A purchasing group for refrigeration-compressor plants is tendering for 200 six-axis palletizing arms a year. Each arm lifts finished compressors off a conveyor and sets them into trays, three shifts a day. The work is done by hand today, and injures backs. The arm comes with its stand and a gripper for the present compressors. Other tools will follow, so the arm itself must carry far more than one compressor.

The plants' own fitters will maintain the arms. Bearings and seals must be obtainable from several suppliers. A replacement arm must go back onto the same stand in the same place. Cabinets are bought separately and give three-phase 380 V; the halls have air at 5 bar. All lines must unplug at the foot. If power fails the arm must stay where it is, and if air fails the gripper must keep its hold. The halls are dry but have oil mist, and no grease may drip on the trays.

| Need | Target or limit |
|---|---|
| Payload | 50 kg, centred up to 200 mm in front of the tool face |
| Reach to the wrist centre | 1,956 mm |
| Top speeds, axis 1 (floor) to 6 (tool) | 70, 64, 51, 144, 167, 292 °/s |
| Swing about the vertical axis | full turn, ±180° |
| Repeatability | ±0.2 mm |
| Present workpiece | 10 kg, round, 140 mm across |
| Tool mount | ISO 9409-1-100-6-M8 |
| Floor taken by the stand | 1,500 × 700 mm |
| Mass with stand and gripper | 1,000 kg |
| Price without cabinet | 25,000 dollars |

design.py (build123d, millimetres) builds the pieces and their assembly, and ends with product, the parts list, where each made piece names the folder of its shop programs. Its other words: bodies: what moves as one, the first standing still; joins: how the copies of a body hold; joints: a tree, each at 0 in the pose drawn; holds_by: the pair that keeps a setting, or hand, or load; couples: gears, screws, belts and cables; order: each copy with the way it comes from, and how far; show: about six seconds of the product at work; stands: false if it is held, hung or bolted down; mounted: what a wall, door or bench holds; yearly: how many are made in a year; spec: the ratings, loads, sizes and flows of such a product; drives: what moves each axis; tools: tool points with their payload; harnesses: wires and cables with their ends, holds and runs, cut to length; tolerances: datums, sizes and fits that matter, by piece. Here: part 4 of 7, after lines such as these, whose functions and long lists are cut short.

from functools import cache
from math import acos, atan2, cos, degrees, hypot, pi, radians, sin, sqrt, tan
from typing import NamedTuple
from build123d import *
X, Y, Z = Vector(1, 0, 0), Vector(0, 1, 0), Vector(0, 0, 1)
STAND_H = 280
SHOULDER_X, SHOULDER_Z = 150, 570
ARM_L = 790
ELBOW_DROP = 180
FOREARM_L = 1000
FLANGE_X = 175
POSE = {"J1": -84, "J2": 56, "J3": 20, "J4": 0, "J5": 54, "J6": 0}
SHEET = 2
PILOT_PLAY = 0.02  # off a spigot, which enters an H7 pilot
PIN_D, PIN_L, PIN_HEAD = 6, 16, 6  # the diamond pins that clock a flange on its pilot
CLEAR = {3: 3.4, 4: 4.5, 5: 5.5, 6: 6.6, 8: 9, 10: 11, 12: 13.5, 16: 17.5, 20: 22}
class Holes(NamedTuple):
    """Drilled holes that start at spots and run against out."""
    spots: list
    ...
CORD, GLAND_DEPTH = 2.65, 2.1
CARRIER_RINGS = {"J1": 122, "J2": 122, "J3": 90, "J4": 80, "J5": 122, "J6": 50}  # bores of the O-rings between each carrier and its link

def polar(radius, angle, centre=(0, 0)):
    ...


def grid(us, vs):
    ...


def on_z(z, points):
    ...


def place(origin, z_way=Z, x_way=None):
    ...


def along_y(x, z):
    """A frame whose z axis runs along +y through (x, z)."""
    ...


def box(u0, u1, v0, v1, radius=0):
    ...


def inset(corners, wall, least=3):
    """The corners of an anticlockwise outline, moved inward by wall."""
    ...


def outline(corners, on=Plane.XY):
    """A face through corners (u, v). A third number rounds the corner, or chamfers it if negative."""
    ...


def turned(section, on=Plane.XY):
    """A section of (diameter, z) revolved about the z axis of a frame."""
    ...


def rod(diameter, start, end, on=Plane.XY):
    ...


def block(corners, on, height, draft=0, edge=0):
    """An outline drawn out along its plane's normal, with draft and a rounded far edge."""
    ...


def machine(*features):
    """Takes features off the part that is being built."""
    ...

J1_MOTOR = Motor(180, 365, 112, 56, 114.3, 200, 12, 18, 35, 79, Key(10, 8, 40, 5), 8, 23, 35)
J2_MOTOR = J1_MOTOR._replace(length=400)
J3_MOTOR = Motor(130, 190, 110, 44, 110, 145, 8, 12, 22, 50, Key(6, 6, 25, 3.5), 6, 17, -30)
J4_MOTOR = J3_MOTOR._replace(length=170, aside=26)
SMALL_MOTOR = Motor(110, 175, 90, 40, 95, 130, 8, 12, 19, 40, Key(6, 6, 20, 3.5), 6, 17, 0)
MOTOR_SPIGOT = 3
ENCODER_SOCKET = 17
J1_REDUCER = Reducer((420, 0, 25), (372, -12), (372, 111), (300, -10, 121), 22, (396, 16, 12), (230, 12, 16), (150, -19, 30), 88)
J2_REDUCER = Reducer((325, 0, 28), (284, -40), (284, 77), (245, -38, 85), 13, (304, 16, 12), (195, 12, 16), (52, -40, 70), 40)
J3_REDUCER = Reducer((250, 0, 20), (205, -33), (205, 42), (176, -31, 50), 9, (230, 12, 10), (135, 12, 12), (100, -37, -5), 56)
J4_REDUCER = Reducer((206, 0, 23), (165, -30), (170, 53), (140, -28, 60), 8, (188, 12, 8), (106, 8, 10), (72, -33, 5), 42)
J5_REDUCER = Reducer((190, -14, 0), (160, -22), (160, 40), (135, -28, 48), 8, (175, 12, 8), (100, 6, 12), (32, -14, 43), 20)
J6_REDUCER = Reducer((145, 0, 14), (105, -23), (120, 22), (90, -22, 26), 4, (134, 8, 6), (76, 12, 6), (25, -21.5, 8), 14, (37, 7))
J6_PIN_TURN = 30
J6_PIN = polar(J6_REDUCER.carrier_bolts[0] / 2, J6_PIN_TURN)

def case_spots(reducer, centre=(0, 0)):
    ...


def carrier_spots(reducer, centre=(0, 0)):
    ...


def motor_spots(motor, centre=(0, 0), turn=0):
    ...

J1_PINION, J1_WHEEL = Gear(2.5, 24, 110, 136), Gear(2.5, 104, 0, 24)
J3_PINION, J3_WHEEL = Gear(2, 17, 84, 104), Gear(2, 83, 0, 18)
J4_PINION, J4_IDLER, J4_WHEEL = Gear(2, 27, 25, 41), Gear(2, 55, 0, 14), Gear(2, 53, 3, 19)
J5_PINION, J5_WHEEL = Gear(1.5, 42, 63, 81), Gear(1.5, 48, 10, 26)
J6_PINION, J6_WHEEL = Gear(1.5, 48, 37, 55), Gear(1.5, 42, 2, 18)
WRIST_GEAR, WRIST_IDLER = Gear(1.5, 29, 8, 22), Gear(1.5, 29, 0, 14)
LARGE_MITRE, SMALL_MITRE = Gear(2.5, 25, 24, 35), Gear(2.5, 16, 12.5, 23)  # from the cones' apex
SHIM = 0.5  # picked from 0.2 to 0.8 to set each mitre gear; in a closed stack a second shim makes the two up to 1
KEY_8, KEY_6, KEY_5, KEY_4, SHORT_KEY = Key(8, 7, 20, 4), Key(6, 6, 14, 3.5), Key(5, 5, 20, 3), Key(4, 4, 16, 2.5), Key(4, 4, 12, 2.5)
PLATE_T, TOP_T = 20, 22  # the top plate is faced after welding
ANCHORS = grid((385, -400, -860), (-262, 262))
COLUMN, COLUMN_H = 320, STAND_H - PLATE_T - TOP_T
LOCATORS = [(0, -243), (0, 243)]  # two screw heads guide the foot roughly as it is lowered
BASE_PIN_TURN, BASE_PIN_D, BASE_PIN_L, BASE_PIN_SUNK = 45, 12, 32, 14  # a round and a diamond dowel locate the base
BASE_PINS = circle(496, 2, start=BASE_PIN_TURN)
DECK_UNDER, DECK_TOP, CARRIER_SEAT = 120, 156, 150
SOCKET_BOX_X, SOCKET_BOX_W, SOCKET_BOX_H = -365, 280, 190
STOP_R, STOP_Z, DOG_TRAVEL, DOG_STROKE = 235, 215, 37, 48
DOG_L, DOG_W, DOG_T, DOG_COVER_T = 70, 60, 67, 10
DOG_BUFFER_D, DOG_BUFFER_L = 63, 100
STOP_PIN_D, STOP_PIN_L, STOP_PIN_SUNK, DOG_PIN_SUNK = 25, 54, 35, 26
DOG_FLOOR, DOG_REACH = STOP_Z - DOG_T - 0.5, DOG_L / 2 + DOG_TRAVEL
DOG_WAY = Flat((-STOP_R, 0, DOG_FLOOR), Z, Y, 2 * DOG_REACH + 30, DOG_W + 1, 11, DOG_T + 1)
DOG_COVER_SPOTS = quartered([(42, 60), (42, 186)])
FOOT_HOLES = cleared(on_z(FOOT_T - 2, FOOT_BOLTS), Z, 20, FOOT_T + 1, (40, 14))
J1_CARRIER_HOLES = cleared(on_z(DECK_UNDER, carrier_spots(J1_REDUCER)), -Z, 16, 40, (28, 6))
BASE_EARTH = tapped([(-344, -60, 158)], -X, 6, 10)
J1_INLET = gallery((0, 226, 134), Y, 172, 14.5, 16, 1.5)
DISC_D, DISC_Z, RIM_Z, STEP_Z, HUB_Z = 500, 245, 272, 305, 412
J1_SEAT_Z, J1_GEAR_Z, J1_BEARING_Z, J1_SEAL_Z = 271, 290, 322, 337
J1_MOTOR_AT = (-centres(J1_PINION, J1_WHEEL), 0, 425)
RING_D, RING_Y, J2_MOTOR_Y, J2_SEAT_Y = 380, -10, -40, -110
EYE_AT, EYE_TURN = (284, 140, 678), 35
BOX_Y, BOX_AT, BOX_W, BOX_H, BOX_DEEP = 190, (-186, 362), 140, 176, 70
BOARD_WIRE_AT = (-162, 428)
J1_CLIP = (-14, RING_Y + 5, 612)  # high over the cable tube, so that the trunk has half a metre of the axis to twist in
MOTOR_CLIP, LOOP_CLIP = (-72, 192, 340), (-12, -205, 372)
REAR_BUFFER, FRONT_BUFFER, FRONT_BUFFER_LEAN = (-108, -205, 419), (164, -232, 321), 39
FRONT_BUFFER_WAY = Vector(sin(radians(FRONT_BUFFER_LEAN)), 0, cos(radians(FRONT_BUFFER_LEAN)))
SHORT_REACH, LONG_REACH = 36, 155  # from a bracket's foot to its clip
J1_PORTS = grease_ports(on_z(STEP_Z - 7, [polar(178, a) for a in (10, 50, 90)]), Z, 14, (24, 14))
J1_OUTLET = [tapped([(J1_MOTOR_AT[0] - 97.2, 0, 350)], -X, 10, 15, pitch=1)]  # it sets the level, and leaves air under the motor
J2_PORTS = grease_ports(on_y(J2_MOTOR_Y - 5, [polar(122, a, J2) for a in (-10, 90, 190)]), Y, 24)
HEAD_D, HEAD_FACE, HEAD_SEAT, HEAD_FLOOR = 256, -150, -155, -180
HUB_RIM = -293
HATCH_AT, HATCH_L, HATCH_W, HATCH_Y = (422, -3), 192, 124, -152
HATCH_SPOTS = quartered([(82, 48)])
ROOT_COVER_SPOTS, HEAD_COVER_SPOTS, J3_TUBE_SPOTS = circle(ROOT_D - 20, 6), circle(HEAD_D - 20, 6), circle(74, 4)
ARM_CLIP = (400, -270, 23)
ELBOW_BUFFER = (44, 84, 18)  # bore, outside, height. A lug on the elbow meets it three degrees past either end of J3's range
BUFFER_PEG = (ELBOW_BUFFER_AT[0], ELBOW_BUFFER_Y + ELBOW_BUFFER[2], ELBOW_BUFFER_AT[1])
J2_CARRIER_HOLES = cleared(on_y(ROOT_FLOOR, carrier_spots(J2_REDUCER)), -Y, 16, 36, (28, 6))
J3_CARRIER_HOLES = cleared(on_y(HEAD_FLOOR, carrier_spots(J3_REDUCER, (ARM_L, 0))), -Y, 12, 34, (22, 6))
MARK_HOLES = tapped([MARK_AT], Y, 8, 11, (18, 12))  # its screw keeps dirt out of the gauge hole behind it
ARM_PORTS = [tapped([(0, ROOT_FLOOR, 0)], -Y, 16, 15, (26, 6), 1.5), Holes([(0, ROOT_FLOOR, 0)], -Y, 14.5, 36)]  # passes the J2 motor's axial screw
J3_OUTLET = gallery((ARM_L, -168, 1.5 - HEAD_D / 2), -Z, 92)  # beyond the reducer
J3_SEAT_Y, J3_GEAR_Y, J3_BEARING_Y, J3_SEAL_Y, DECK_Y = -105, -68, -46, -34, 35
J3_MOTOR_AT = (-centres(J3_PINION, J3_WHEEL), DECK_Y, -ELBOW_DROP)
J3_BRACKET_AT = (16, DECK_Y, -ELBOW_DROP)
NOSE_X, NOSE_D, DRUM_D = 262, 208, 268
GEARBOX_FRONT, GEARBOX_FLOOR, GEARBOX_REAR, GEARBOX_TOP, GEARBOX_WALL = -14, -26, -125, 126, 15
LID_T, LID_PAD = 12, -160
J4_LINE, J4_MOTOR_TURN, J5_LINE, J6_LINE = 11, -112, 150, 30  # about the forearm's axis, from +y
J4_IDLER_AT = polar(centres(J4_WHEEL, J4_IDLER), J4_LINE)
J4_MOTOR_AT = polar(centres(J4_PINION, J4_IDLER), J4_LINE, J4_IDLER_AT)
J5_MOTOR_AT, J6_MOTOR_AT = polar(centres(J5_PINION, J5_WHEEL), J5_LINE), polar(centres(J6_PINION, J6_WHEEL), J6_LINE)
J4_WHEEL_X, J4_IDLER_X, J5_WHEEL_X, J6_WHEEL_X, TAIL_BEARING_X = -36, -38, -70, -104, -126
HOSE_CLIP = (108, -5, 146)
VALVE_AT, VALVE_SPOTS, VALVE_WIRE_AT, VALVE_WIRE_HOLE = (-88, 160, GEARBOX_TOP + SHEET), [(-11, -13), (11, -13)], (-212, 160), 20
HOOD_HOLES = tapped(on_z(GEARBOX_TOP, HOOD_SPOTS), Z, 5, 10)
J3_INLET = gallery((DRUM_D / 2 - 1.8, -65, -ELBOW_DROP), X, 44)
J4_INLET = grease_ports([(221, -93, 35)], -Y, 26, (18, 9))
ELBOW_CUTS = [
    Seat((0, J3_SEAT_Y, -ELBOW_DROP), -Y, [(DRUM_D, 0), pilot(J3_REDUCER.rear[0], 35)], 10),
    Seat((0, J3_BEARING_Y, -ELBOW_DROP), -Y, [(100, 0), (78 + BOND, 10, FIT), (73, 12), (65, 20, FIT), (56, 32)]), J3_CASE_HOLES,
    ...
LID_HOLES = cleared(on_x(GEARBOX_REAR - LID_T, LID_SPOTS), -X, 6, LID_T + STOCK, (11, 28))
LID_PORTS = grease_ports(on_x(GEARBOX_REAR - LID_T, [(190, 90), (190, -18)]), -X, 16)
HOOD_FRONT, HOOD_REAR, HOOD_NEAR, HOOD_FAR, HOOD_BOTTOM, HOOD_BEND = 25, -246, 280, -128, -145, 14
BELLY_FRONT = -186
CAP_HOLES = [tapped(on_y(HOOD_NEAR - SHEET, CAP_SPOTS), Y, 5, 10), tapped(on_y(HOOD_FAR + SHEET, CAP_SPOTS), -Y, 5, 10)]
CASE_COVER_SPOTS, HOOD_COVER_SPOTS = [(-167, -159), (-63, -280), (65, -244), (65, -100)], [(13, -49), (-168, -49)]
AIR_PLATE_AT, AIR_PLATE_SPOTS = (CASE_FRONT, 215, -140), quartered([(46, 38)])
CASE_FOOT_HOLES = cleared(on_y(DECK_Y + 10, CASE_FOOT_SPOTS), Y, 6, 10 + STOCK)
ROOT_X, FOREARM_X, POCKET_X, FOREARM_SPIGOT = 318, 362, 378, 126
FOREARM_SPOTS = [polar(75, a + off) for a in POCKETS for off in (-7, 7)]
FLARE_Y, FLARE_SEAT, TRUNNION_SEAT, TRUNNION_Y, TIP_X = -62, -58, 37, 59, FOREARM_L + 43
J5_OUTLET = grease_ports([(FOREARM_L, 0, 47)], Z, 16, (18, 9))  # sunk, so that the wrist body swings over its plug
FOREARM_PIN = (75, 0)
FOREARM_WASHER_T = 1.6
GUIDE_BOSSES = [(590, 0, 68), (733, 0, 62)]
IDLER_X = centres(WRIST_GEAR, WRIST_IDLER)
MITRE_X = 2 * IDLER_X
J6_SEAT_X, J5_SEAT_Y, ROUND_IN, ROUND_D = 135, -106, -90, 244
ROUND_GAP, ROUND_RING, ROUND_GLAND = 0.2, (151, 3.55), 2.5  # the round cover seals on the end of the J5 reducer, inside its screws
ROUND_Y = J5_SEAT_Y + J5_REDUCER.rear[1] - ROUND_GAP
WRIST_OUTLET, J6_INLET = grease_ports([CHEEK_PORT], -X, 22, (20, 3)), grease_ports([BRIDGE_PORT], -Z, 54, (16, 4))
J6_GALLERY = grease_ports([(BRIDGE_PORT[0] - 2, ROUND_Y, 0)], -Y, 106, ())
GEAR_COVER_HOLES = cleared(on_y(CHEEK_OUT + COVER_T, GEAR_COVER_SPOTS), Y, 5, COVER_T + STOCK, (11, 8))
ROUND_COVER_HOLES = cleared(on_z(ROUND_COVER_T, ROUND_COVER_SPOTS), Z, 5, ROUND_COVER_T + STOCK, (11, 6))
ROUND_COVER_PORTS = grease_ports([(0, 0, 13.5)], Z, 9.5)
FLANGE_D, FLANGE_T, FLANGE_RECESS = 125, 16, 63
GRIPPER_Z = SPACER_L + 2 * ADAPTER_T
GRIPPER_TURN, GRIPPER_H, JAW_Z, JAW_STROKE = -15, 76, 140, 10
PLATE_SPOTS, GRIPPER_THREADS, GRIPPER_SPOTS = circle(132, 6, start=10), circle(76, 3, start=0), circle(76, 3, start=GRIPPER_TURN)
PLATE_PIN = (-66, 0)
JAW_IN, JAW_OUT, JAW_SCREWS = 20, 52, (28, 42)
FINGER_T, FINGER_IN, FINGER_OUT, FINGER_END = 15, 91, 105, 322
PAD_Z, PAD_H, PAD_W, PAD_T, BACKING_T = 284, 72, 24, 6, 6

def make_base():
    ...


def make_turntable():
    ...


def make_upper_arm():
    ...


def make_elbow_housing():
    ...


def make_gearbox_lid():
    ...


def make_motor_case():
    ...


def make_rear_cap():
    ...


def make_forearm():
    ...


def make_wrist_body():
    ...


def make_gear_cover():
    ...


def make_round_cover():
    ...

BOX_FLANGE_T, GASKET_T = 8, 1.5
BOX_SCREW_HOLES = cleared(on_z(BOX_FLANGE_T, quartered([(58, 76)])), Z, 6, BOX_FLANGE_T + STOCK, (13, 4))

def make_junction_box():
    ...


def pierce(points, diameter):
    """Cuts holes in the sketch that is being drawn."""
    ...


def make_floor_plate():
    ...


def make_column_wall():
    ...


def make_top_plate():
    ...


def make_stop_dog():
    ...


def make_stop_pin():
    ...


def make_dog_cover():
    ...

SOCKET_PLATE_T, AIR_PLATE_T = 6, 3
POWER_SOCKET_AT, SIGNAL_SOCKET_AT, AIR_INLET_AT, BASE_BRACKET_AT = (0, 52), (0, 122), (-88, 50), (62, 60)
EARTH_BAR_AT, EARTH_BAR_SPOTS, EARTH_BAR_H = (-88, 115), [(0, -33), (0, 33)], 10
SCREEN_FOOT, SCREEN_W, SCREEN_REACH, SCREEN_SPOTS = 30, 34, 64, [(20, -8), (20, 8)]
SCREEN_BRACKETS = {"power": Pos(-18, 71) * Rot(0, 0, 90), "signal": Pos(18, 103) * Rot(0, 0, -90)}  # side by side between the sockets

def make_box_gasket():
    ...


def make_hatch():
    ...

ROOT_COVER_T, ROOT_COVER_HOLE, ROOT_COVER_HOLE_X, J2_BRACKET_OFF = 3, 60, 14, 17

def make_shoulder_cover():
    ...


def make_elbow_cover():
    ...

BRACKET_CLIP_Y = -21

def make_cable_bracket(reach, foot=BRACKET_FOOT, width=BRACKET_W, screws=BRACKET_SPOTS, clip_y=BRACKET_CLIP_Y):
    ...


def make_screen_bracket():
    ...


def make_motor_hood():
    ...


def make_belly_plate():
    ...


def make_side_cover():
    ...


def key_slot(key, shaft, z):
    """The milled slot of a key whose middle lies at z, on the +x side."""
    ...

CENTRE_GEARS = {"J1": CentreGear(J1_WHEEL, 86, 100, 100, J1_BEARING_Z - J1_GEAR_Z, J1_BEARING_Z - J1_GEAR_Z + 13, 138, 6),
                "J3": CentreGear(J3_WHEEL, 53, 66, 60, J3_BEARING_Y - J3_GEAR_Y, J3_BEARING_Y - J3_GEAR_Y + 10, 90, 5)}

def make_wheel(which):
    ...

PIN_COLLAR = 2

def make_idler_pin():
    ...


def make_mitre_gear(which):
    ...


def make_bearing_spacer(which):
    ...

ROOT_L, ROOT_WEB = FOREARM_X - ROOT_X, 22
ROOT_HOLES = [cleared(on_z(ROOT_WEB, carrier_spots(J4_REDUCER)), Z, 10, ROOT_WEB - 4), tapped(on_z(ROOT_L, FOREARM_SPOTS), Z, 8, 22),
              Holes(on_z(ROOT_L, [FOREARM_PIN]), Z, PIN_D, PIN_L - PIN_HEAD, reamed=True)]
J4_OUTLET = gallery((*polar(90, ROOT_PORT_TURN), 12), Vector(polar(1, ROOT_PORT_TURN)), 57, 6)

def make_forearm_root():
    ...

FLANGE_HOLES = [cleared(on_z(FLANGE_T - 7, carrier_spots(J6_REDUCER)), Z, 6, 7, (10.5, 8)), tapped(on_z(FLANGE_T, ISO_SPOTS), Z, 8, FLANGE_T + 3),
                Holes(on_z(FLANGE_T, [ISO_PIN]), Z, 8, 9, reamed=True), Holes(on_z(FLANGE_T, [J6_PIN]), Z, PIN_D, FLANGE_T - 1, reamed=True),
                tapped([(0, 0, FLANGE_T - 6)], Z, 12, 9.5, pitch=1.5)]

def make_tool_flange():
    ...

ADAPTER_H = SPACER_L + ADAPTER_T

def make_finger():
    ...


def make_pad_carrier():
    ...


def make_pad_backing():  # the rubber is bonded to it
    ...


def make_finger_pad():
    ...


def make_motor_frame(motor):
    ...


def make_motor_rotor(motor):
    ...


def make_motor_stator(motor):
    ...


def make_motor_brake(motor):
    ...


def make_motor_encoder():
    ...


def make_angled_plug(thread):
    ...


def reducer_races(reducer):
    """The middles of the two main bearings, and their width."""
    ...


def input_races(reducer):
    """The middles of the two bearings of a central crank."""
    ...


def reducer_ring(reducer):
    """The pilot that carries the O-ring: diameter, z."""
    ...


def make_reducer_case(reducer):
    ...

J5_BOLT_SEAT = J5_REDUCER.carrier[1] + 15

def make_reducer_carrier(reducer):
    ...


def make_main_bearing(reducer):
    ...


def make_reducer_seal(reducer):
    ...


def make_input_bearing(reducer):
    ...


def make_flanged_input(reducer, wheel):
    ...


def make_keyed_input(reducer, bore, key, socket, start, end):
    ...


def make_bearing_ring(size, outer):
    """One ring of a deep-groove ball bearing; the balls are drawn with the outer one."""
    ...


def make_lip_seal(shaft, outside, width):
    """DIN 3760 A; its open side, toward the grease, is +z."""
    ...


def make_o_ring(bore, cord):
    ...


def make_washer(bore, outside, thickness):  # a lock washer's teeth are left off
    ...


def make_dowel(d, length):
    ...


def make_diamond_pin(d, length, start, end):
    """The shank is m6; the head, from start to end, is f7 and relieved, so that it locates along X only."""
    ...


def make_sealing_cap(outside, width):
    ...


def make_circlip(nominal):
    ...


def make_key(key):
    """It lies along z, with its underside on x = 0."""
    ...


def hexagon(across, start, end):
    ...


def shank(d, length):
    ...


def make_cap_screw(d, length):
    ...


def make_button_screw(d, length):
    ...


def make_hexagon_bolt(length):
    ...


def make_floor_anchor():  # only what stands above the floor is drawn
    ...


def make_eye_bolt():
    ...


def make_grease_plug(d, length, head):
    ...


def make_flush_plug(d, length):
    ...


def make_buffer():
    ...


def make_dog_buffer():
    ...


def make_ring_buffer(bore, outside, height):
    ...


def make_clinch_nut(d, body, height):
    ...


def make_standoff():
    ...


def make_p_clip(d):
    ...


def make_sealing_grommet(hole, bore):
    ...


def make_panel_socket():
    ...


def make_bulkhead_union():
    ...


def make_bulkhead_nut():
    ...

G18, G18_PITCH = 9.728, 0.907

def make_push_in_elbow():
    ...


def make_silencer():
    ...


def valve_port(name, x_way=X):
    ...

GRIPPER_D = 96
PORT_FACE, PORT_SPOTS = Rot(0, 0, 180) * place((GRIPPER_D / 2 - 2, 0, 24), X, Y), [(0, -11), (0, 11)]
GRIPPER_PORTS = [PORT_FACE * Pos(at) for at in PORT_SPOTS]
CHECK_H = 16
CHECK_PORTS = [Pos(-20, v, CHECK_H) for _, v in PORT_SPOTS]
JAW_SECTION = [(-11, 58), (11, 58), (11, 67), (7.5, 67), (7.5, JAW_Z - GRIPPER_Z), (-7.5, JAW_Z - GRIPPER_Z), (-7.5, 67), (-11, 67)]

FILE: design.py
def make_gripper_body():
    with BuildPart() as body:
        add(turned([(0, -3), (30 - PILOT_PLAY, -3), (30 - PILOT_PLAY, 0), (GRIPPER_D, 0, -1), (GRIPPER_D, 47), (100, 47, -1), (100, GRIPPER_H, -1), (0, GRIPPER_H)]))
        with PolarLocations(0, 3):
            add(block(inset(JAW_SECTION, -0.04), Plane.YZ.offset(JAW_IN - JAW_STROKE), 50), mode=Mode.SUBTRACT)
            add(block(box(JAW_IN - JAW_STROKE, JAW_IN + 10, -4.1, 4.1), Plane.XY.offset(50), 9), mode=Mode.SUBTRACT)
        add(block(box(-60, 2 - GRIPPER_D / 2, -20, 20), Plane.XY, 47), mode=Mode.SUBTRACT)
        add([port * rod(G18, -9, 0) for port in GRIPPER_PORTS], mode=Mode.SUBTRACT)
        machine(Holes(on_z(0, GRIPPER_THREADS), -Z, 6, 13))
    return body.part


def make_check_valve():
    """Each of its two valves keeps the air in one side of the gripper's piston until the other side is fed."""
    with BuildPart() as valve:
        with BuildSketch():
            add(outline(box(-30, 10, -20, 20, 2)))
            pierce(PORT_SPOTS, 10)
        extrude(amount=CHECK_H)
        add([port * rod(G18, -9, 0) for port in CHECK_PORTS], mode=Mode.SUBTRACT)
    return valve.part


def make_banjo_screw():
    with BuildPart() as screw:
        add(turned([*shank(G18, CHECK_H + 7), (0, 0)]))
        add(hexagon(13, 0, 5))
        add([rod(5, -CHECK_H - 7, -4), rod(4, -6, 6, along_y(0, -CHECK_H / 2))], mode=Mode.SUBTRACT)
    return screw.part


def make_gripper_jaw():
    with BuildPart() as jaw:
        add(block(JAW_SECTION, Plane.YZ.offset(JAW_IN), JAW_OUT - JAW_IN))
        add(block(box(JAW_IN, JAW_IN + 10, -4, 4), Plane.XY.offset(51), 8))  # the lug that the piston's wedge drives
        machine(Holes(on_z(JAW_Z - GRIPPER_Z, grid(JAW_SCREWS, [0])), Z, 6, 14))
    return jaw.part


# ---------------------------------------------------------------- frames of the links and drives
BASE = Pos(0, 0, STAND_H) * Rot(0, 0, 180 - POSE["J1"])
TURN = BASE * Rot(0, 0, POSE["J1"])
UPPER = TURN * Pos(SHOULDER_X, 0, SHOULDER_Z) * Rot(0, POSE["J2"] - 90, 0)
ELBOW = UPPER * Pos(ARM_L, 0, 0) * Rot(0, 90 - POSE["J3"], 0) * Pos(0, 0, ELBOW_DROP)
FOREARM = ELBOW * Rot(POSE["J4"], 0, 0)
WRIST = FOREARM * Pos(FOREARM_L, 0, 0) * Rot(0, POSE["J5"], 0)
TOOL = WRIST * place((FLANGE_X, 0, 0), X, Y) * Rot(0, 0, POSE["J6"])
FLIP = Rot(180, 0, 0)


def up(z):
    return Pos(0, 0, z)


def meshed(frame, gear, other, other_gear):
    """A gear's frame, turned about its axis until its teeth lie in the gaps of the other gear."""
    lean = frame.z_axis.direction.dot(other.z_axis.direction)

    def bearing(a, b):
        seen = a.inverse() * b
        way = seen.position if abs(lean) > 0.5 else seen.z_axis.direction
        return degrees(atan2(way.Y, way.X))

    sense = -1 if lean < -0.5 else 1
    return frame * Rot(0, 0, bearing(frame, other) + (sense * bearing(other, frame) * other_gear.teeth + 180) / gear.teeth)


MOTORS = {"J1": J1_MOTOR, "J2": J2_MOTOR, "J3": J3_MOTOR, "J4": J4_MOTOR, "J5": SMALL_MOTOR, "J6": SMALL_MOTOR}
REDUCERS = {"J1": J1_REDUCER, "J2": J2_REDUCER, "J3": J3_REDUCER, "J4": J4_REDUCER, "J5": J5_REDUCER, "J6": J6_REDUCER}
MOTOR = {"J1": TURN * place(J1_MOTOR_AT, -Z, Y), "J2": TURN * place((SHOULDER_X, J2_MOTOR_Y, SHOULDER_Z), -Y, -Z), "J3": ELBOW * place(J3_MOTOR_AT, -Y, X),
         "J4": ELBOW * place((GEARBOX_FRONT, *J4_MOTOR_AT), -X, (0, *polar(1, J4_MOTOR_TURN))),
         "J5": ELBOW * place((LID_PAD, *J5_MOTOR_AT), X, -Z), "J6": ELBOW * place((LID_PAD, *J6_MOTOR_AT), X, -Z)}
CASE = {"J1": TURN * place((0, 0, J1_SEAT_Z), -Z, X), "J2": TURN * place((SHOULDER_X, J2_SEAT_Y, SHOULDER_Z), -Y, X),
        "J3": ELBOW * place((0, J3_SEAT_Y, -ELBOW_DROP), -Y, X), "J4": ELBOW * place((NOSE_X, 0, 0), X, Y),
        "J5": WRIST * place((0, J5_SEAT_Y, 0), Y, X), "J6": WRIST * place((J6_SEAT_X, 0, 0), X, Y)}
CARRIER = {"J1": BASE * place((0, 0, J1_SEAT_Z), -Z, X), "J2": UPPER * place((0, J2_SEAT_Y, 0), -Y, X), "J3": UPPER * place((ARM_L, J3_SEAT_Y, 0), -Y, X),
           "J4": FOREARM * place((NOSE_X, 0, 0), X, Y), "J5": FOREARM * place((FOREARM_L, J5_SEAT_Y, 0), Y, X), "J6": TOOL * up(J6_SEAT_X - FLANGE_X)}

J1_GEAR = TURN * up(J1_GEAR_Z)
J3_GEAR = ELBOW * place((0, J3_GEAR_Y, -ELBOW_DROP), Y, X)
SLEEVE = ELBOW * place((0, 0, 0), X, Z)
J4_GEAR = SLEEVE * up(J4_WHEEL_X) * FLIP
J4_PIN = ELBOW * place((J4_IDLER_X, *J4_IDLER_AT), -X, Z)
J4_IDLER_GEAR = meshed(J4_PIN * up(PIN_COLLAR), J4_IDLER, J4_GEAR, J4_WHEEL)
J5_MITRE = FOREARM * place((FOREARM_L, 0, 0), -Y, X)
TUBE_MITRE = meshed(FOREARM * place((FOREARM_L, 0, 0), -X, Z), LARGE_MITRE, J5_MITRE, LARGE_MITRE)
TUBE_SHAFT = TUBE_MITRE * up(FOREARM_L) * FLIP
J5_GEAR = TUBE_SHAFT * up(J5_WHEEL_X) * FLIP
J6_MITRE = WRIST * place((MITRE_X, 0, 0), X, Y)
TRUNNION_AT, CARTRIDGE_AT = FOREARM * place((FOREARM_L, 0, 0), Y, X), WRIST * place((MITRE_X, 0, 0), Y, X)
OUTER_CROSS = meshed(CARTRIDGE_AT, SMALL_MITRE, J6_MITRE, SMALL_MITRE)
WRIST_PIN = WRIST * place((IDLER_X, TRUNNION_Y, 0), Y, X)
WRIST_IDLER_GEAR = meshed(WRIST_PIN * up(PIN_COLLAR), WRIST_IDLER, OUTER_CROSS, WRIST_GEAR)
INNER_CROSS = meshed(TRUNNION_AT, WRIST_GEAR, WRIST_IDLER_GEAR, WRIST_IDLER)
SHAFT_MITRE = meshed(TUBE_MITRE, SMALL_MITRE, INNER_CROSS, SMALL_MITRE)
INNER_SHAFT = SHAFT_MITRE * up(FOREARM_L) * FLIP
J6_GEAR = INNER_SHAFT * up(J6_WHEEL_X) * FLIP
ROTOR = {"J1": meshed(MOTOR["J1"], J1_PINION, J1_GEAR, J1_WHEEL), "J2": MOTOR["J2"], "J3": meshed(MOTOR["J3"], J3_PINION, J3_GEAR, J3_WHEEL),
         "J4": meshed(MOTOR["J4"], J4_PINION, J4_IDLER_GEAR, J4_IDLER), "J5": meshed(MOTOR["J5"], J5_PINION, J5_GEAR, J5_WHEEL),
         "J6": meshed(MOTOR["J6"], J6_PINION, J6_GEAR, J6_WHEEL)}

PLUG_WAYS = {"J1": (2 * Z - Y, Z - 1.5 * Y), "J2": (0.5 * Z - Y, 0.3 * Z - Y), "J3": (Z, Z - 2 * Y), "J4": (Z, Z), "J5": (Y + Z, Y + Z), "J6": (Y + Z, Y + Z)}  # power, encoder
POWER_PLUG = {axis: MOTOR[axis] * place(motor.power_at, X, PLUG_WAYS[axis][0]) for axis, motor in MOTORS.items()}
ENCODER_PLUG = {axis: MOTOR[axis] * place(motor.encoder_at, X, PLUG_WAYS[axis][1]) for axis, motor in MOTORS.items()}

# ---------------------------------------------------------------- frames of covers, clips and fittings
SOCKET_PLATE = BASE * place((SOCKET_BOX_X, 0, 0), -X, -Y)
PANEL_SOCKETS = [SOCKET_PLATE * Pos(*at, SOCKET_PLATE_T) for at in (POWER_SOCKET_AT, SIGNAL_SOCKET_AT)]
AIR_PLATE = ELBOW * place(AIR_PLATE_AT, X, Y)
BULKHEADS = [SOCKET_PLATE * Pos(*AIR_INLET_AT, SOCKET_PLATE_T), AIR_PLATE * up(AIR_PLATE_T)]
EARTH_BAR, EARTH_STUD = SOCKET_PLATE * Pos(EARTH_BAR_AT) * FLIP, BASE * place(BASE_EARTH.spots[0], -X, Y)
J1_TUBE, J3_TUBE = BASE * up(DECK_UNDER), UPPER * place((ARM_L, HEAD_FLOOR, 0), Y, X)
JUNCTION = TURN * place((BOX_AT[0], BOX_Y, BOX_AT[1]), Y, -X)
HATCH = UPPER * place((HATCH_AT[0], HATCH_Y, HATCH_AT[1]), Y, X)
ROOT_COVER, HEAD_COVER = (UPPER * place((x, HUB_RIM, 0), -Y, X) for x in (0, ARM_L))
SIDE_COVER_AT = ELBOW * place((0, HOOD_NEAR + SHEET, 0), -Y, X)
ROOT_AT, ROUND_COVER = FOREARM * place((ROOT_X, 0, 0), X, Y), WRIST * place((0, ROUND_Y, 0), -Y, X)
BRACKETS = {"base": (SOCKET_PLATE * Pos(BASE_BRACKET_AT) * FLIP, LONG_REACH), "J2": (ROOT_COVER * Pos(-J2_BRACKET_OFF, 0, ROOT_COVER_T) * Rot(0, 0, 180), SHORT_REACH),
            "J3": (ELBOW * place(J3_BRACKET_AT, Y, X), LONG_REACH)}
ON_BRACKET = {name: frame * place((0, BRACKET_CLIP_Y, reach), -X, -Y) for name, (frame, reach) in BRACKETS.items()}
TRUNK_D, ARM_BUNDLE_D, BRANCH_D, HOSES_D, BATTERY_CABLE_D = 26, 20, 16, 17, 5.5  # each clip closes on its bundle
POWER_SCREENS_D, SIGNAL_SCREENS_D = 18, 15
SCREEN_FEET = [SOCKET_PLATE * frame * FLIP for frame in SCREEN_BRACKETS.values()]
ON_BRACKET.update({name: foot * place((0, 0, SCREEN_REACH), -X, -Y) for name, foot in zip(SCREEN_BRACKETS, SCREEN_FEET)})
CLIPS = {"base": (TRUNK_D, ON_BRACKET["base"]), "J1": (TRUNK_D, TURN * place(J1_CLIP, Y, -X)), "loop": (ARM_BUNDLE_D, TURN * place(LOOP_CLIP, Z, X)),
         "J2": (ARM_BUNDLE_D, ON_BRACKET["J2"]), "arm": (ARM_BUNDLE_D, UPPER * place(ARM_CLIP, Y, Z)), "J3": (ARM_BUNDLE_D, ON_BRACKET["J3"]),
         "motors": (BRANCH_D, TURN * place(MOTOR_CLIP, Z, -X)), "hoses": (HOSES_D, ELBOW * place(HOSE_CLIP, Z, -Y)),
         "power": (POWER_SCREENS_D, ON_BRACKET["power"]), "signal": (SIGNAL_SCREENS_D, ON_BRACKET["signal"])}
BOX_GROMMET = TURN * place((BOARD_WIRE_AT[0], BOX_Y, BOARD_WIRE_AT[1]), Y, X)
DOG = BASE * Pos(DOG_WAY.at)
LID_PINS = [ELBOW * place((GEARBOX_REAR - 6, *at), X, X.cross(Vector(0, *LID_DOWELS[1]) - Vector(0, *LID_DOWELS[0]))) for at in LID_DOWELS]
VALVE = ELBOW * Pos(VALVE_AT) * Rot(0, 0, 180)
GRIPPER_PLATE_AT, GRIPPER = TOOL * up(ADAPTER_H), TOOL * up(GRIPPER_Z) * Rot(0, 0, GRIPPER_TURN)
CHECK_VALVE = GRIPPER * PORT_FACE
BASE_DIAMOND = BASE * Pos(*BASE_PINS[1], -BASE_PIN_SUNK) * Rot(0, 0, BASE_PIN_TURN + 90)
CLOCKING_PINS = [frame * Pos(*at, face + PIN_HEAD) * Rot(0, 0, turn + 90) * FLIP for frame, at, face, turn in (
    (ROOT_AT, FOREARM_PIN, ROOT_L, 0), (CARRIER["J6"], J6_PIN, J6_REDUCER.carrier[2], J6_PIN_TURN), (TOOL, PLATE_PIN, ADAPTER_H, 0))]
FINGERS = [TOOL * Rot(0, 0, GRIPPER_TURN + turn) for turn in (0, 120, 240)]
PAD_CARRIERS = [finger * Pos(FINGER_IN, 0, PAD_Z) for finger in FINGERS]
AIR_ELBOWS = [VALVE * valve_port("A", (-0.78, 0, 0.63)), VALVE * valve_port("B", -X), VALVE * valve_port("P", X), *(CHECK_VALVE * port for port in CHECK_PORTS)]
HOSE_GUIDE = FOREARM * Pos(GUIDE_BOSSES[0])


# ---------------------------------------------------------------- where the screws sit
def seats(frame, holes, lift=0):
    """A place at each of these holes, lifted by what the screw clamps."""
    return [frame * place(at, holes.out) * up(lift) for at in holes.spots]


def spots(frame, points, z=0):
    return [frame * Pos(u, v, z) for u, v in points]


def case_seats(axis):
    reducer = REDUCERS[axis]
    return spots(CASE[axis] * (up(reducer.flange[1]) * FLIP if reducer.flange[1] else up(reducer.flange[2])), case_spots(reducer))


def motor_seats(*axes):
    return [at for axis in axes for at in spots(MOTOR[axis] * FLIP, motor_spots(MOTORS[axis]), MOTORS[axis].flange_t)]


def carrier_ring(axis):
    return CARRIER[axis] * up(REDUCERS[axis].carrier[2] + GLAND_DEPTH / 2)


def key_seat(frame, key, shaft, z):
    return frame * Pos(key_slot(key, shaft, z).at)


GREASE_PORTS = [at for frame, ports in ((TURN, J1_PORTS), (TURN, J2_PORTS), (ELBOW, LID_PORTS), (ELBOW, J4_INLET), (ROUND_COVER, ROUND_COVER_PORTS),
                                        (WRIST, WRIST_OUTLET), (WRIST, J6_INLET), (FOREARM, J5_OUTLET)) for at in seats(frame, ports[0])]
GALLERIES = [at for frame, ports in ((WRIST, J6_GALLERY), (TURN, J1_OUTLET), (ELBOW, J3_INLET), (UPPER, J3_OUTLET), (ROOT_AT, J4_OUTLET))
             for at in seats(frame, ports[0], -1)]


if __name__ == "__main__":
    column_wall = make_column_wall()
    floor_anchor = make_floor_anchor()
    locating_screw = make_cap_screw(16, 20)
    foot_washer = make_washer(21, 37, 3)
    foot_bolt = make_hexagon_bolt(60)
    forearm_screw = make_cap_screw(8, 35)
    forearm_washer = make_washer(8.4, 15, FOREARM_WASHER_T)
    clocking_pin = make_diamond_pin(PIN_D, PIN_L, 0, PIN_HEAD)
    stop_pin = make_stop_pin()
    dog_buffer = make_dog_buffer()
    dog_cover_screw = make_button_screw(10, 30)
    stop_buffer = make_buffer()
    grease_plug = make_grease_plug(10, 8, 14)
    flange_plug = make_flush_plug(12, 10)
    gallery_plug = make_flush_plug(10, 8)
    shoulder_plug = make_grease_plug(16, 12, 21)
    junction_box_screw = make_cap_screw(6, 20)
    hatch_screw = make_cap_screw(6, 12)
    zero_mark_screw = make_cap_screw(8, 8)
    hub_cover_screw = make_button_screw(5, 12)
    lid_screw = make_cap_screw(6, 25)
    motor_case_screw = make_cap_screw(6, 20)
    hood_screw = make_button_screw(5, 10)
    hood_nut = make_clinch_nut(6, 11, 4)
    rear_cap_screw = make_button_screw(5, 10)
    side_cover_screw = make_cap_screw(6, 12)
    round_cover_screw = make_cap_screw(5, 16)
    gear_cover_screw = make_cap_screw(5, 16)
    wrist_motor_frame = make_motor_frame(SMALL_MOTOR)
    wrist_motor_stator = make_motor_stator(SMALL_MOTOR)
    wrist_motor_brake = make_motor_brake(SMALL_MOTOR)
    wrist_motor_encoder = make_motor_encoder()
    wrist_motor_rotor = make_motor_rotor(SMALL_MOTOR)
    main_motor_screw = make_cap_screw(12, 30)
    j3_motor_screw = make_cap_screw(8, 30)
    gearbox_motor_screw = make_cap_screw(8, 25)
    main_motor_o_ring = make_o_ring(170, 3.55)
    elbow_motor_o_ring = make_o_ring(122, 2.65)
    wrist_motor_o_ring = make_o_ring(90, 2.65)
    large_power_plug = make_angled_plug(23)
    small_power_plug = make_angled_plug(17)
    encoder_plug = make_angled_plug(ENCODER_SOCKET)
    j1_reducer_bearing = make_main_bearing(J1_REDUCER)
    j1_case_screw = make_cap_screw(12, 40)
    j1_carrier_screw = make_cap_screw(16, 55)
    j2_reducer_bearing = make_main_bearing(J2_REDUCER)
    j2_case_screw = make_cap_screw(12, 50)
    j2_carrier_screw = make_cap_screw(16, 55)
    j3_reducer_bearing = make_main_bearing(J3_REDUCER)
    j3_case_screw = make_cap_screw(10, 40)
    j3_carrier_screw = make_cap_screw(12, 45)
    j4_reducer_bearing = make_main_bearing(J4_REDUCER)
    j4_case_screw = make_cap_screw(8, 40)
    j4_carrier_screw = make_cap_screw(10, 35)
    j5_reducer_bearing = make_main_bearing(J5_REDUCER)
    j5_case_screw = make_cap_screw(8, 30)
    j5_carrier_screw = make_cap_screw(12, 80)
    j6_reducer_bearing = make_main_bearing(J6_REDUCER)
    j6_input_bearing = make_input_bearing(J6_REDUCER)
    j6_case_screw = make_cap_screw(6, 25)
    j6_carrier_screw = make_cap_screw(6, 16)
    large_carrier_o_ring = make_o_ring(CARRIER_RINGS["J1"], CORD)
    j1_centre_gear_screw = make_cap_screw(6, 25)
    j3_centre_gear_screw = make_cap_screw(5, 20)
    idler_pin = make_idler_pin()
    cross_shaft = make_mitre_gear("cross shaft")
    cross_shaft_spacer = make_bearing_spacer("cross")
    cross_shaft_shim = make_washer(15.1, 21, SHIM)
    wrist_gear = make_wheel("wrist")
    trunnion_screw = make_button_screw(4, 12)
    cartridge_screw = make_button_screw(4, 8)
    sleeve_key = make_key(KEY_8)
    shaft_key = make_key(KEY_6)
    short_key = make_key(SHORT_KEY)
    wrist_gear_washer = make_washer(5.3, 15, 2)
    wrist_gear_screw = make_button_screw(5, 20)
    bearing_6901_outer_ring = make_bearing_ring("6901", True)
    bearing_6901_inner_ring = make_bearing_ring("6901", False)
    bearing_6004_outer_ring = make_bearing_ring("6004", True)
    bearing_6004_inner_ring = make_bearing_ring("6004", False)
    bearing_6909_outer_ring = make_bearing_ring("6909", True)
    bearing_6909_inner_ring = make_bearing_ring("6909", False)
    bearing_6804_outer_ring = make_bearing_ring("6804", True)
    bearing_6804_inner_ring = make_bearing_ring("6804", False)
    bearing_6902_outer_ring = make_bearing_ring("6902", True)
    bearing_6902_inner_ring = make_bearing_ring("6902", False)
    bearing_6811_outer_ring = make_bearing_ring("6811", True)
    bearing_6811_inner_ring = make_bearing_ring("6811", False)
    pinion_shim = make_washer(20.1, 25, SHIM)
    j5_input_shim = make_washer(66, 71.9, SHIM)
    sleeve_circlip = make_circlip(55)
    shaft_circlip = make_circlip(20)
    small_circlip = make_circlip(12)
    bore_circlip = make_circlip(28)
    lip_seal = make_lip_seal(50, 65.25, 8)
    j1_tube_screw = make_cap_screw(6, 20)
    j3_tube_screw = make_cap_screw(5, 16)
    socket_plate_screw = make_cap_screw(6, 16)
    panel_socket = make_panel_socket()
    panel_socket_screw = make_cap_screw(4, 10)
    earth_bar_screw = make_cap_screw(4, 16)
    long_bracket = make_cable_bracket(LONG_REACH)
    screen_bracket = make_screen_bracket()
    base_bracket_screw = make_cap_screw(6, 10)
    bracket_nut = make_clinch_nut(6, 11, 4)
    bracket_screw = make_cap_screw(6, 12)
    trunk_clip = make_p_clip(TRUNK_D)
    arm_clip = make_p_clip(ARM_BUNDLE_D)
    clip_screw = make_cap_screw(6, 10)
    standoff = make_standoff()
    board_screw = make_cap_screw(3, 6)
    air_plate_screw = make_cap_screw(5, 10)
    bulkhead_union = make_bulkhead_union()
    bulkhead_nut = make_bulkhead_nut()
    valve_screw = make_cap_screw(4, 35)
    silencer = make_silencer()
    push_in_elbow = make_push_in_elbow()
    adapter_screw = make_cap_screw(8, 50)
    gripper_screw = make_cap_screw(6, 16)
    gripper_jaw = make_gripper_jaw()
    finger = make_finger()
    finger_screw = make_cap_screw(6, 25)
    pad_carrier = make_pad_carrier()
    pad_carrier_screw = make_button_screw(5, 16)
    finger_pad = make_finger_pad()
    pad_backing = make_pad_backing()
    pad_screw = make_button_screw(5, 8)
    banjo_screw = make_banjo_screw()
    assembly = Compound(children=[
        BASE * up(-STAND_H) * make_floor_plate(),  # Floor plate-1

        *[BASE * Rot(0, 0, turn) * place((COLUMN / 2 - PLATE_T, PLATE_T / 2, -TOP_T - COLUMN_H / 2), X, Y) * column_wall for turn in range(0, 360, 90)],  # Column wall
        BASE * up(-TOP_T) * make_top_plate(),  # Top plate-1
        *[at * floor_anchor for at in spots(BASE, ANCHORS, -STAND_H)],  # Floor anchor
        *[at * locating_screw for at in spots(BASE, LOCATORS)],  # Locating screw
        BASE * Pos(*BASE_PINS[0], -BASE_PIN_SUNK) * make_dowel(BASE_PIN_D, BASE_PIN_L),  # Base dowel-1
        BASE_DIAMOND * make_diamond_pin(BASE_PIN_D, BASE_PIN_L, BASE_PIN_SUNK, BASE_PIN_L),  # Base diamond pin-1
        *[at * foot_washer for at in seats(BASE, FOOT_HOLES)],  # Foot washer
        *[at * foot_bolt for at in seats(BASE, FOOT_HOLES, 3)],  # Foot bolt

        BASE * make_base(),  # Base-1
        TURN * make_turntable(),  # Turntable-1
        UPPER * make_upper_arm(),  # Upper arm-1
        ELBOW * make_elbow_housing(),  # Elbow housing-1
        ROOT_AT * make_forearm_root(),  # Forearm root-1
        FOREARM * make_forearm(),  # Forearm-1
        *[at * forearm_washer for at in spots(ROOT_AT, FOREARM_SPOTS, POCKET_X - ROOT_X)],  # Forearm washer
        *[at * forearm_screw for at in spots(ROOT_AT, FOREARM_SPOTS, POCKET_X + FOREARM_WASHER_T - ROOT_X)],  # Forearm screw
        *[at * clocking_pin for at in CLOCKING_PINS],  # Clocking pin
        WRIST * make_wrist_body(),  # Wrist body-1
        TOOL * up(-FLANGE_T) * make_tool_flange(),  # Tool flange-1
        TURN * Pos(EYE_AT) * Rot(0, 0, EYE_TURN) * make_eye_bolt(),  # Eye bolt-1
        TURN * Pos(REAR_BUFFER) * stop_buffer,  # Stop buffer-1
        TURN * place(FRONT_BUFFER, FRONT_BUFFER_WAY) * stop_buffer,  # Stop buffer-2
        UPPER * place(BUFFER_PEG, -Y) * make_ring_buffer(*ELBOW_BUFFER),  # Elbow buffer-1
        TURN * Pos(STOP_R, 0, DISC_Z + STOP_PIN_SUNK) * FLIP * stop_pin,  # Stop pin-1
        DOG * up(DOG_T - DOG_PIN_SUNK) * stop_pin,  # Stop pin-2
        DOG * make_stop_dog(),  # Stop dog-1
        *[DOG * place((0, sense * DOG_REACH, DOG_BUFFER_D / 2), Y * sense) * dog_buffer for sense in (1, -1)],  # Dog buffer
        BASE * Pos(-STOP_R, 0, STOP_Z) * make_dog_cover(),  # Dog cover-1
        *[at * dog_cover_screw for at in spots(BASE * Pos(-STOP_R, 0, STOP_Z), DOG_COVER_SPOTS, DOG_COVER_T)],  # Dog cover screw
        *[at * grease_plug for at in GREASE_PORTS],  # Grease plug
        *[at * flange_plug for at in seats(TOOL * up(-FLANGE_T), FLANGE_HOLES[-1])],  # Flange plug
        *[at * gallery_plug for at in GALLERIES],  # Gallery plug
        seats(BASE, J1_INLET[0], -1)[0] * make_flush_plug(16, 10),  # Drain plug-1
        *[at * shoulder_plug for at in seats(UPPER, ARM_PORTS[0])],  # Shoulder plug

        JUNCTION * make_box_gasket(),  # Box gasket-1
        BOX_GROMMET * make_sealing_grommet(14, BATTERY_CABLE_D),  # Box grommet-1
        JUNCTION * up(GASKET_T) * make_junction_box(),  # Junction box-1
        *[at * junction_box_screw for at in seats(JUNCTION, BOX_SCREW_HOLES, GASKET_T)],  # Junction box screw
        HATCH * make_hatch(),  # Hatch-1
        *[at * hatch_screw for at in spots(HATCH, HATCH_SPOTS, SHEET)],  # Hatch screw
        *[at * zero_mark_screw for at in seats(UPPER, MARK_HOLES)],  # Zero mark screw
        ROOT_COVER * make_shoulder_cover(),  # Shoulder cover-1
        HEAD_COVER * make_elbow_cover(),  # Elbow cover-1
        *[at * hub_cover_screw for at in spots(ROOT_COVER, ROOT_COVER_SPOTS, ROOT_COVER_T) + spots(HEAD_COVER, HEAD_COVER_SPOTS, SHEET)],  # Hub cover screw
        ELBOW * make_gearbox_lid(),  # Gearbox lid-1
        *[at * lid_screw for at in seats(ELBOW, LID_HOLES)],  # Lid screw
        LID_PINS[0] * make_dowel(6, 16),  # Lid dowel-1
        LID_PINS[1] * make_diamond_pin(6, 16, 0, 6),  # Lid diamond pin-1
        ELBOW * make_motor_case(),  # Motor case-1
        *[at * motor_case_screw for at in seats(ELBOW, CASE_FOOT_HOLES)],  # Motor case screw
        ELBOW * make_motor_hood(),  # Motor hood-1
        ELBOW * Pos((HOOD_REAR + BELLY_FRONT) / 2, (HOOD_NEAR + HOOD_FAR) / 2, HOOD_BOTTOM) * make_belly_plate(),  # Belly plate-1
        *[at * hood_screw for at in seats(ELBOW, HOOD_HOLES, SHEET)],  # Hood screw
        *[at * hood_nut for at in spots(SIDE_COVER_AT, HOOD_COVER_SPOTS, 2 * SHEET)],  # Hood nut
        ELBOW * make_rear_cap(),  # Rear cap-1
        *[at * rear_cap_screw for at in seats(ELBOW, CAP_HOLES[0], SHEET) + seats(ELBOW, CAP_HOLES[1], SHEET)],  # Rear cap screw
        SIDE_COVER_AT * make_side_cover(),  # Side cover-1
        *[at * FLIP * side_cover_screw for at in spots(SIDE_COVER_AT, CASE_COVER_SPOTS + HOOD_COVER_SPOTS)],  # Side cover screw
        ROUND_COVER * make_round_cover(),  # Round cover-1
        ROUND_COVER * up((ROUND_GLAND - ROUND_GAP) / 2) * make_o_ring(*ROUND_RING),  # Round cover O-ring-1
        *[at * round_cover_screw for at in seats(ROUND_COVER, ROUND_COVER_HOLES)],  # Round cover screw
        WRIST * make_gear_cover(),  # Gear cover-1
        *[at * gear_cover_screw for at in seats(WRIST, GEAR_COVER_HOLES)],  # Gear cover screw
        FOREARM * place((TIP_X, 0, 0), X) * make_sealing_cap(68.15, 8),  # Sealing cap-1

        MOTOR["J1"] * make_motor_frame(J1_MOTOR),  # J1 motor frame-1
        MOTOR["J1"] * make_motor_stator(J1_MOTOR),  # J1 motor stator-1
        MOTOR["J1"] * make_motor_brake(J1_MOTOR),  # J1 motor brake-1
        MOTOR["J1"] * up(-J1_MOTOR.length) * make_motor_encoder(),  # J1 motor encoder-1
        ROTOR["J1"] * make_motor_rotor(J1_MOTOR),  # J1 motor rotor-1
        MOTOR["J2"] * make_motor_frame(J2_MOTOR),  # J2 motor frame-1
        MOTOR["J2"] * make_motor_stator(J2_MOTOR),  # J2 motor stator-1
        MOTOR["J2"] * make_motor_brake(J2_MOTOR),  # J2 motor brake-1
        MOTOR["J2"] * up(-J2_MOTOR.length) * make_motor_encoder(),  # J2 motor encoder-1
        ROTOR["J2"] * make_motor_rotor(J2_MOTOR),  # J2 motor rotor-1
        MOTOR["J3"] * make_motor_frame(J3_MOTOR),  # J3 motor frame-1
        MOTOR["J3"] * make_motor_stator(J3_MOTOR),  # J3 motor stator-1
        MOTOR["J3"] * make_motor_brake(J3_MOTOR),  # J3 motor brake-1
        MOTOR["J3"] * up(-J3_MOTOR.length) * make_motor_encoder(),  # J3 motor encoder-1
        ROTOR["J3"] * make_motor_rotor(J3_MOTOR),  # J3 motor rotor-1
        MOTOR["J4"] * make_motor_frame(J4_MOTOR),  # J4 motor frame-1
        MOTOR["J4"] * make_motor_stator(J4_MOTOR),  # J4 motor stator-1
        MOTOR["J4"] * make_motor_brake(J4_MOTOR),  # J4 motor brake-1
        MOTOR["J4"] * up(-J4_MOTOR.length) * make_motor_encoder(),  # J4 motor encoder-1
        ROTOR["J4"] * make_motor_rotor(J4_MOTOR),  # J4 motor rotor-1
        MOTOR["J5"] * wrist_motor_frame,  # Wrist motor frame-1
        MOTOR["J6"] * wrist_motor_frame,  # Wrist motor frame-2
        MOTOR["J5"] * wrist_motor_stator,  # Wrist motor stator-1
        MOTOR["J6"] * wrist_motor_stator,  # Wrist motor stator-2
        MOTOR["J5"] * wrist_motor_brake,  # Wrist motor brake-1
        MOTOR["J6"] * wrist_motor_brake,  # Wrist motor brake-2
        MOTOR["J5"] * up(-SMALL_MOTOR.length) * wrist_motor_encoder,  # Wrist motor encoder-1
        MOTOR["J6"] * up(-SMALL_MOTOR.length) * wrist_motor_encoder,  # Wrist motor encoder-2
        ROTOR["J5"] * wrist_motor_rotor,  # Wrist motor rotor-1
        ROTOR["J6"] * wrist_motor_rotor,  # Wrist motor rotor-2
        *[at * main_motor_screw for at in motor_seats("J1", "J2")],  # Main motor screw
        *[at * j3_motor_screw for at in motor_seats("J3")],  # J3 motor screw
        *[at * gearbox_motor_screw for at in motor_seats("J4", "J5", "J6")],  # Gearbox motor screw
        MOTOR["J1"] * up(1.4) * main_motor_o_ring,  # Main motor O-ring-1
        MOTOR["J2"] * up(1.4) * main_motor_o_ring,  # Main motor O-ring-2
        MOTOR["J3"] * up(1.05) * elbow_motor_o_ring,  # Elbow motor O-ring-1
        MOTOR["J4"] * up(1.05) * elbow_motor_o_ring,  # Elbow motor O-ring-2
        MOTOR["J5"] * up(MOTOR_SPIGOT + 1.05) * wrist_motor_o_ring,  # Wrist motor O-ring-1
        MOTOR["J6"] * up(MOTOR_SPIGOT + 1.05) * wrist_motor_o_ring,  # Wrist motor O-ring-2
        POWER_PLUG["J1"] * large_power_plug,  # Large power plug-1
        POWER_PLUG["J2"] * large_power_plug,  # Large power plug-2
        *[POWER_PLUG[axis] * small_power_plug for axis in ("J3", "J4", "J5", "J6")],  # Small power plug
        *[at * encoder_plug for at in ENCODER_PLUG.values()],  # Encoder plug

        CASE["J1"] * make_reducer_case(J1_REDUCER),  # J1 reducer case-1
        *[CASE["J1"] * up(z) * j1_reducer_bearing for z in reducer_races(J1_REDUCER)[0]],  # J1 reducer bearing
        CASE["J1"] * up(J1_REDUCER.front[1]) * FLIP * make_reducer_seal(J1_REDUCER),  # J1 reducer seal-1
        CARRIER["J1"] * make_reducer_carrier(J1_REDUCER),  # J1 reducer carrier-1
        CASE["J1"] * make_flanged_input(J1_REDUCER, CENTRE_GEARS["J1"]),  # J1 reducer input-1
        CASE["J1"] * up(reducer_ring(J1_REDUCER)[1]) * make_o_ring(368, 2),  # J1 case O-ring-1
        *[at * j1_case_screw for at in case_seats("J1")],  # J1 case screw
        *[at * j1_carrier_screw for at in seats(BASE, J1_CARRIER_HOLES)],  # J1 carrier screw
        CASE["J2"] * make_reducer_case(J2_REDUCER),  # J2 reducer case-1
        *[CASE["J2"] * up(z) * j2_reducer_bearing for z in reducer_races(J2_REDUCER)[0]],  # J2 reducer bearing
        CASE["J2"] * up(J2_REDUCER.front[1]) * FLIP * make_reducer_seal(J2_REDUCER),  # J2 reducer seal-1
        CARRIER["J2"] * make_reducer_carrier(J2_REDUCER),  # J2 reducer carrier-1
        ROTOR["J2"] * up(J2_MOTOR_Y - J2_SEAT_Y) * make_keyed_input(J2_REDUCER, CLEAR[8], J2_MOTOR.key, J2_MOTOR.shaft, -40, 9),  # J2 reducer input-1
        CASE["J2"] * up(reducer_ring(J2_REDUCER)[1]) * make_o_ring(280, 2),  # J2 case O-ring-1
        *[at * j2_case_screw for at in case_seats("J2")],  # J2 case screw
        *[at * j2_carrier_screw for at in seats(UPPER, J2_CARRIER_HOLES)],  # J2 carrier screw
        CASE["J3"] * make_reducer_case(J3_REDUCER),  # J3 reducer case-1
        *[CASE["J3"] * up(z) * j3_reducer_bearing for z in reducer_races(J3_REDUCER)[0]],  # J3 reducer bearing
        CASE["J3"] * up(J3_REDUCER.front[1]) * FLIP * make_reducer_seal(J3_REDUCER),  # J3 reducer seal-1
        CARRIER["J3"] * make_reducer_carrier(J3_REDUCER),  # J3 reducer carrier-1
        CASE["J3"] * make_flanged_input(J3_REDUCER, CENTRE_GEARS["J3"]),  # J3 reducer input-1
        CASE["J3"] * up(reducer_ring(J3_REDUCER)[1]) * make_o_ring(201, 2),  # J3 case O-ring-1
        *[at * j3_case_screw for at in case_seats("J3")],  # J3 case screw
        *[at * j3_carrier_screw for at in seats(UPPER, J3_CARRIER_HOLES)],  # J3 carrier screw
        CASE["J4"] * make_reducer_case(J4_REDUCER),  # J4 reducer case-1
        *[CASE["J4"] * up(z) * j4_reducer_bearing for z in reducer_races(J4_REDUCER)[0]],  # J4 reducer bearing
        CASE["J4"] * up(J4_REDUCER.front[1]) * FLIP * make_reducer_seal(J4_REDUCER),  # J4 reducer seal-1
        CARRIER["J4"] * make_reducer_carrier(J4_REDUCER),  # J4 reducer carrier-1
        SLEEVE * up(NOSE_X) * make_keyed_input(J4_REDUCER, J4_REDUCER.hollow, KEY_8, 55, -33, -7),  # J4 reducer input-1
        CASE["J4"] * up(reducer_ring(J4_REDUCER)[1]) * make_o_ring(161, 2),  # J4 case O-ring-1
        *[at * j4_case_screw for at in case_seats("J4")],  # J4 case screw
        *[at * j4_carrier_screw for at in seats(ROOT_AT, ROOT_HOLES[0])],  # J4 carrier screw
        CASE["J5"] * make_reducer_case(J5_REDUCER),  # J5 reducer case-1
        *[CASE["J5"] * up(z) * j5_reducer_bearing for z in reducer_races(J5_REDUCER)[0]],  # J5 reducer bearing
        CASE["J5"] * up(J5_REDUCER.front[1]) * FLIP * make_reducer_seal(J5_REDUCER),  # J5 reducer seal-1
        CARRIER["J5"] * make_reducer_carrier(J5_REDUCER),  # J5 reducer carrier-1
        J5_MITRE * up(-J5_SEAT_Y) * FLIP * make_keyed_input(J5_REDUCER, CLEAR[6], KEY_5, 17, 14, 43),  # J5 reducer input-1
        CASE["J5"] * up(reducer_ring(J5_REDUCER)[1]) * make_o_ring(156, 2),  # J5 case O-ring-1
        *[at * j5_case_screw for at in case_seats("J5")],  # J5 case screw
        *[at * j5_carrier_screw for at in spots(CARRIER["J5"] * up(J5_BOLT_SEAT) * FLIP, carrier_spots(J5_REDUCER))],  # J5 carrier screw
        CASE["J6"] * make_reducer_case(J6_REDUCER),  # J6 reducer case-1
        *[CASE["J6"] * up(z) * j6_reducer_bearing for z in reducer_races(J6_REDUCER)[0]],  # J6 reducer bearing
        *[CASE["J6"] * up(z) * j6_input_bearing for z in input_races(J6_REDUCER)],  # J6 reducer input bearing
        CASE["J6"] * up(J6_REDUCER.front[1]) * FLIP * make_reducer_seal(J6_REDUCER),  # J6 reducer seal-1
        CARRIER["J6"] * make_reducer_carrier(J6_REDUCER),  # J6 reducer carrier-1
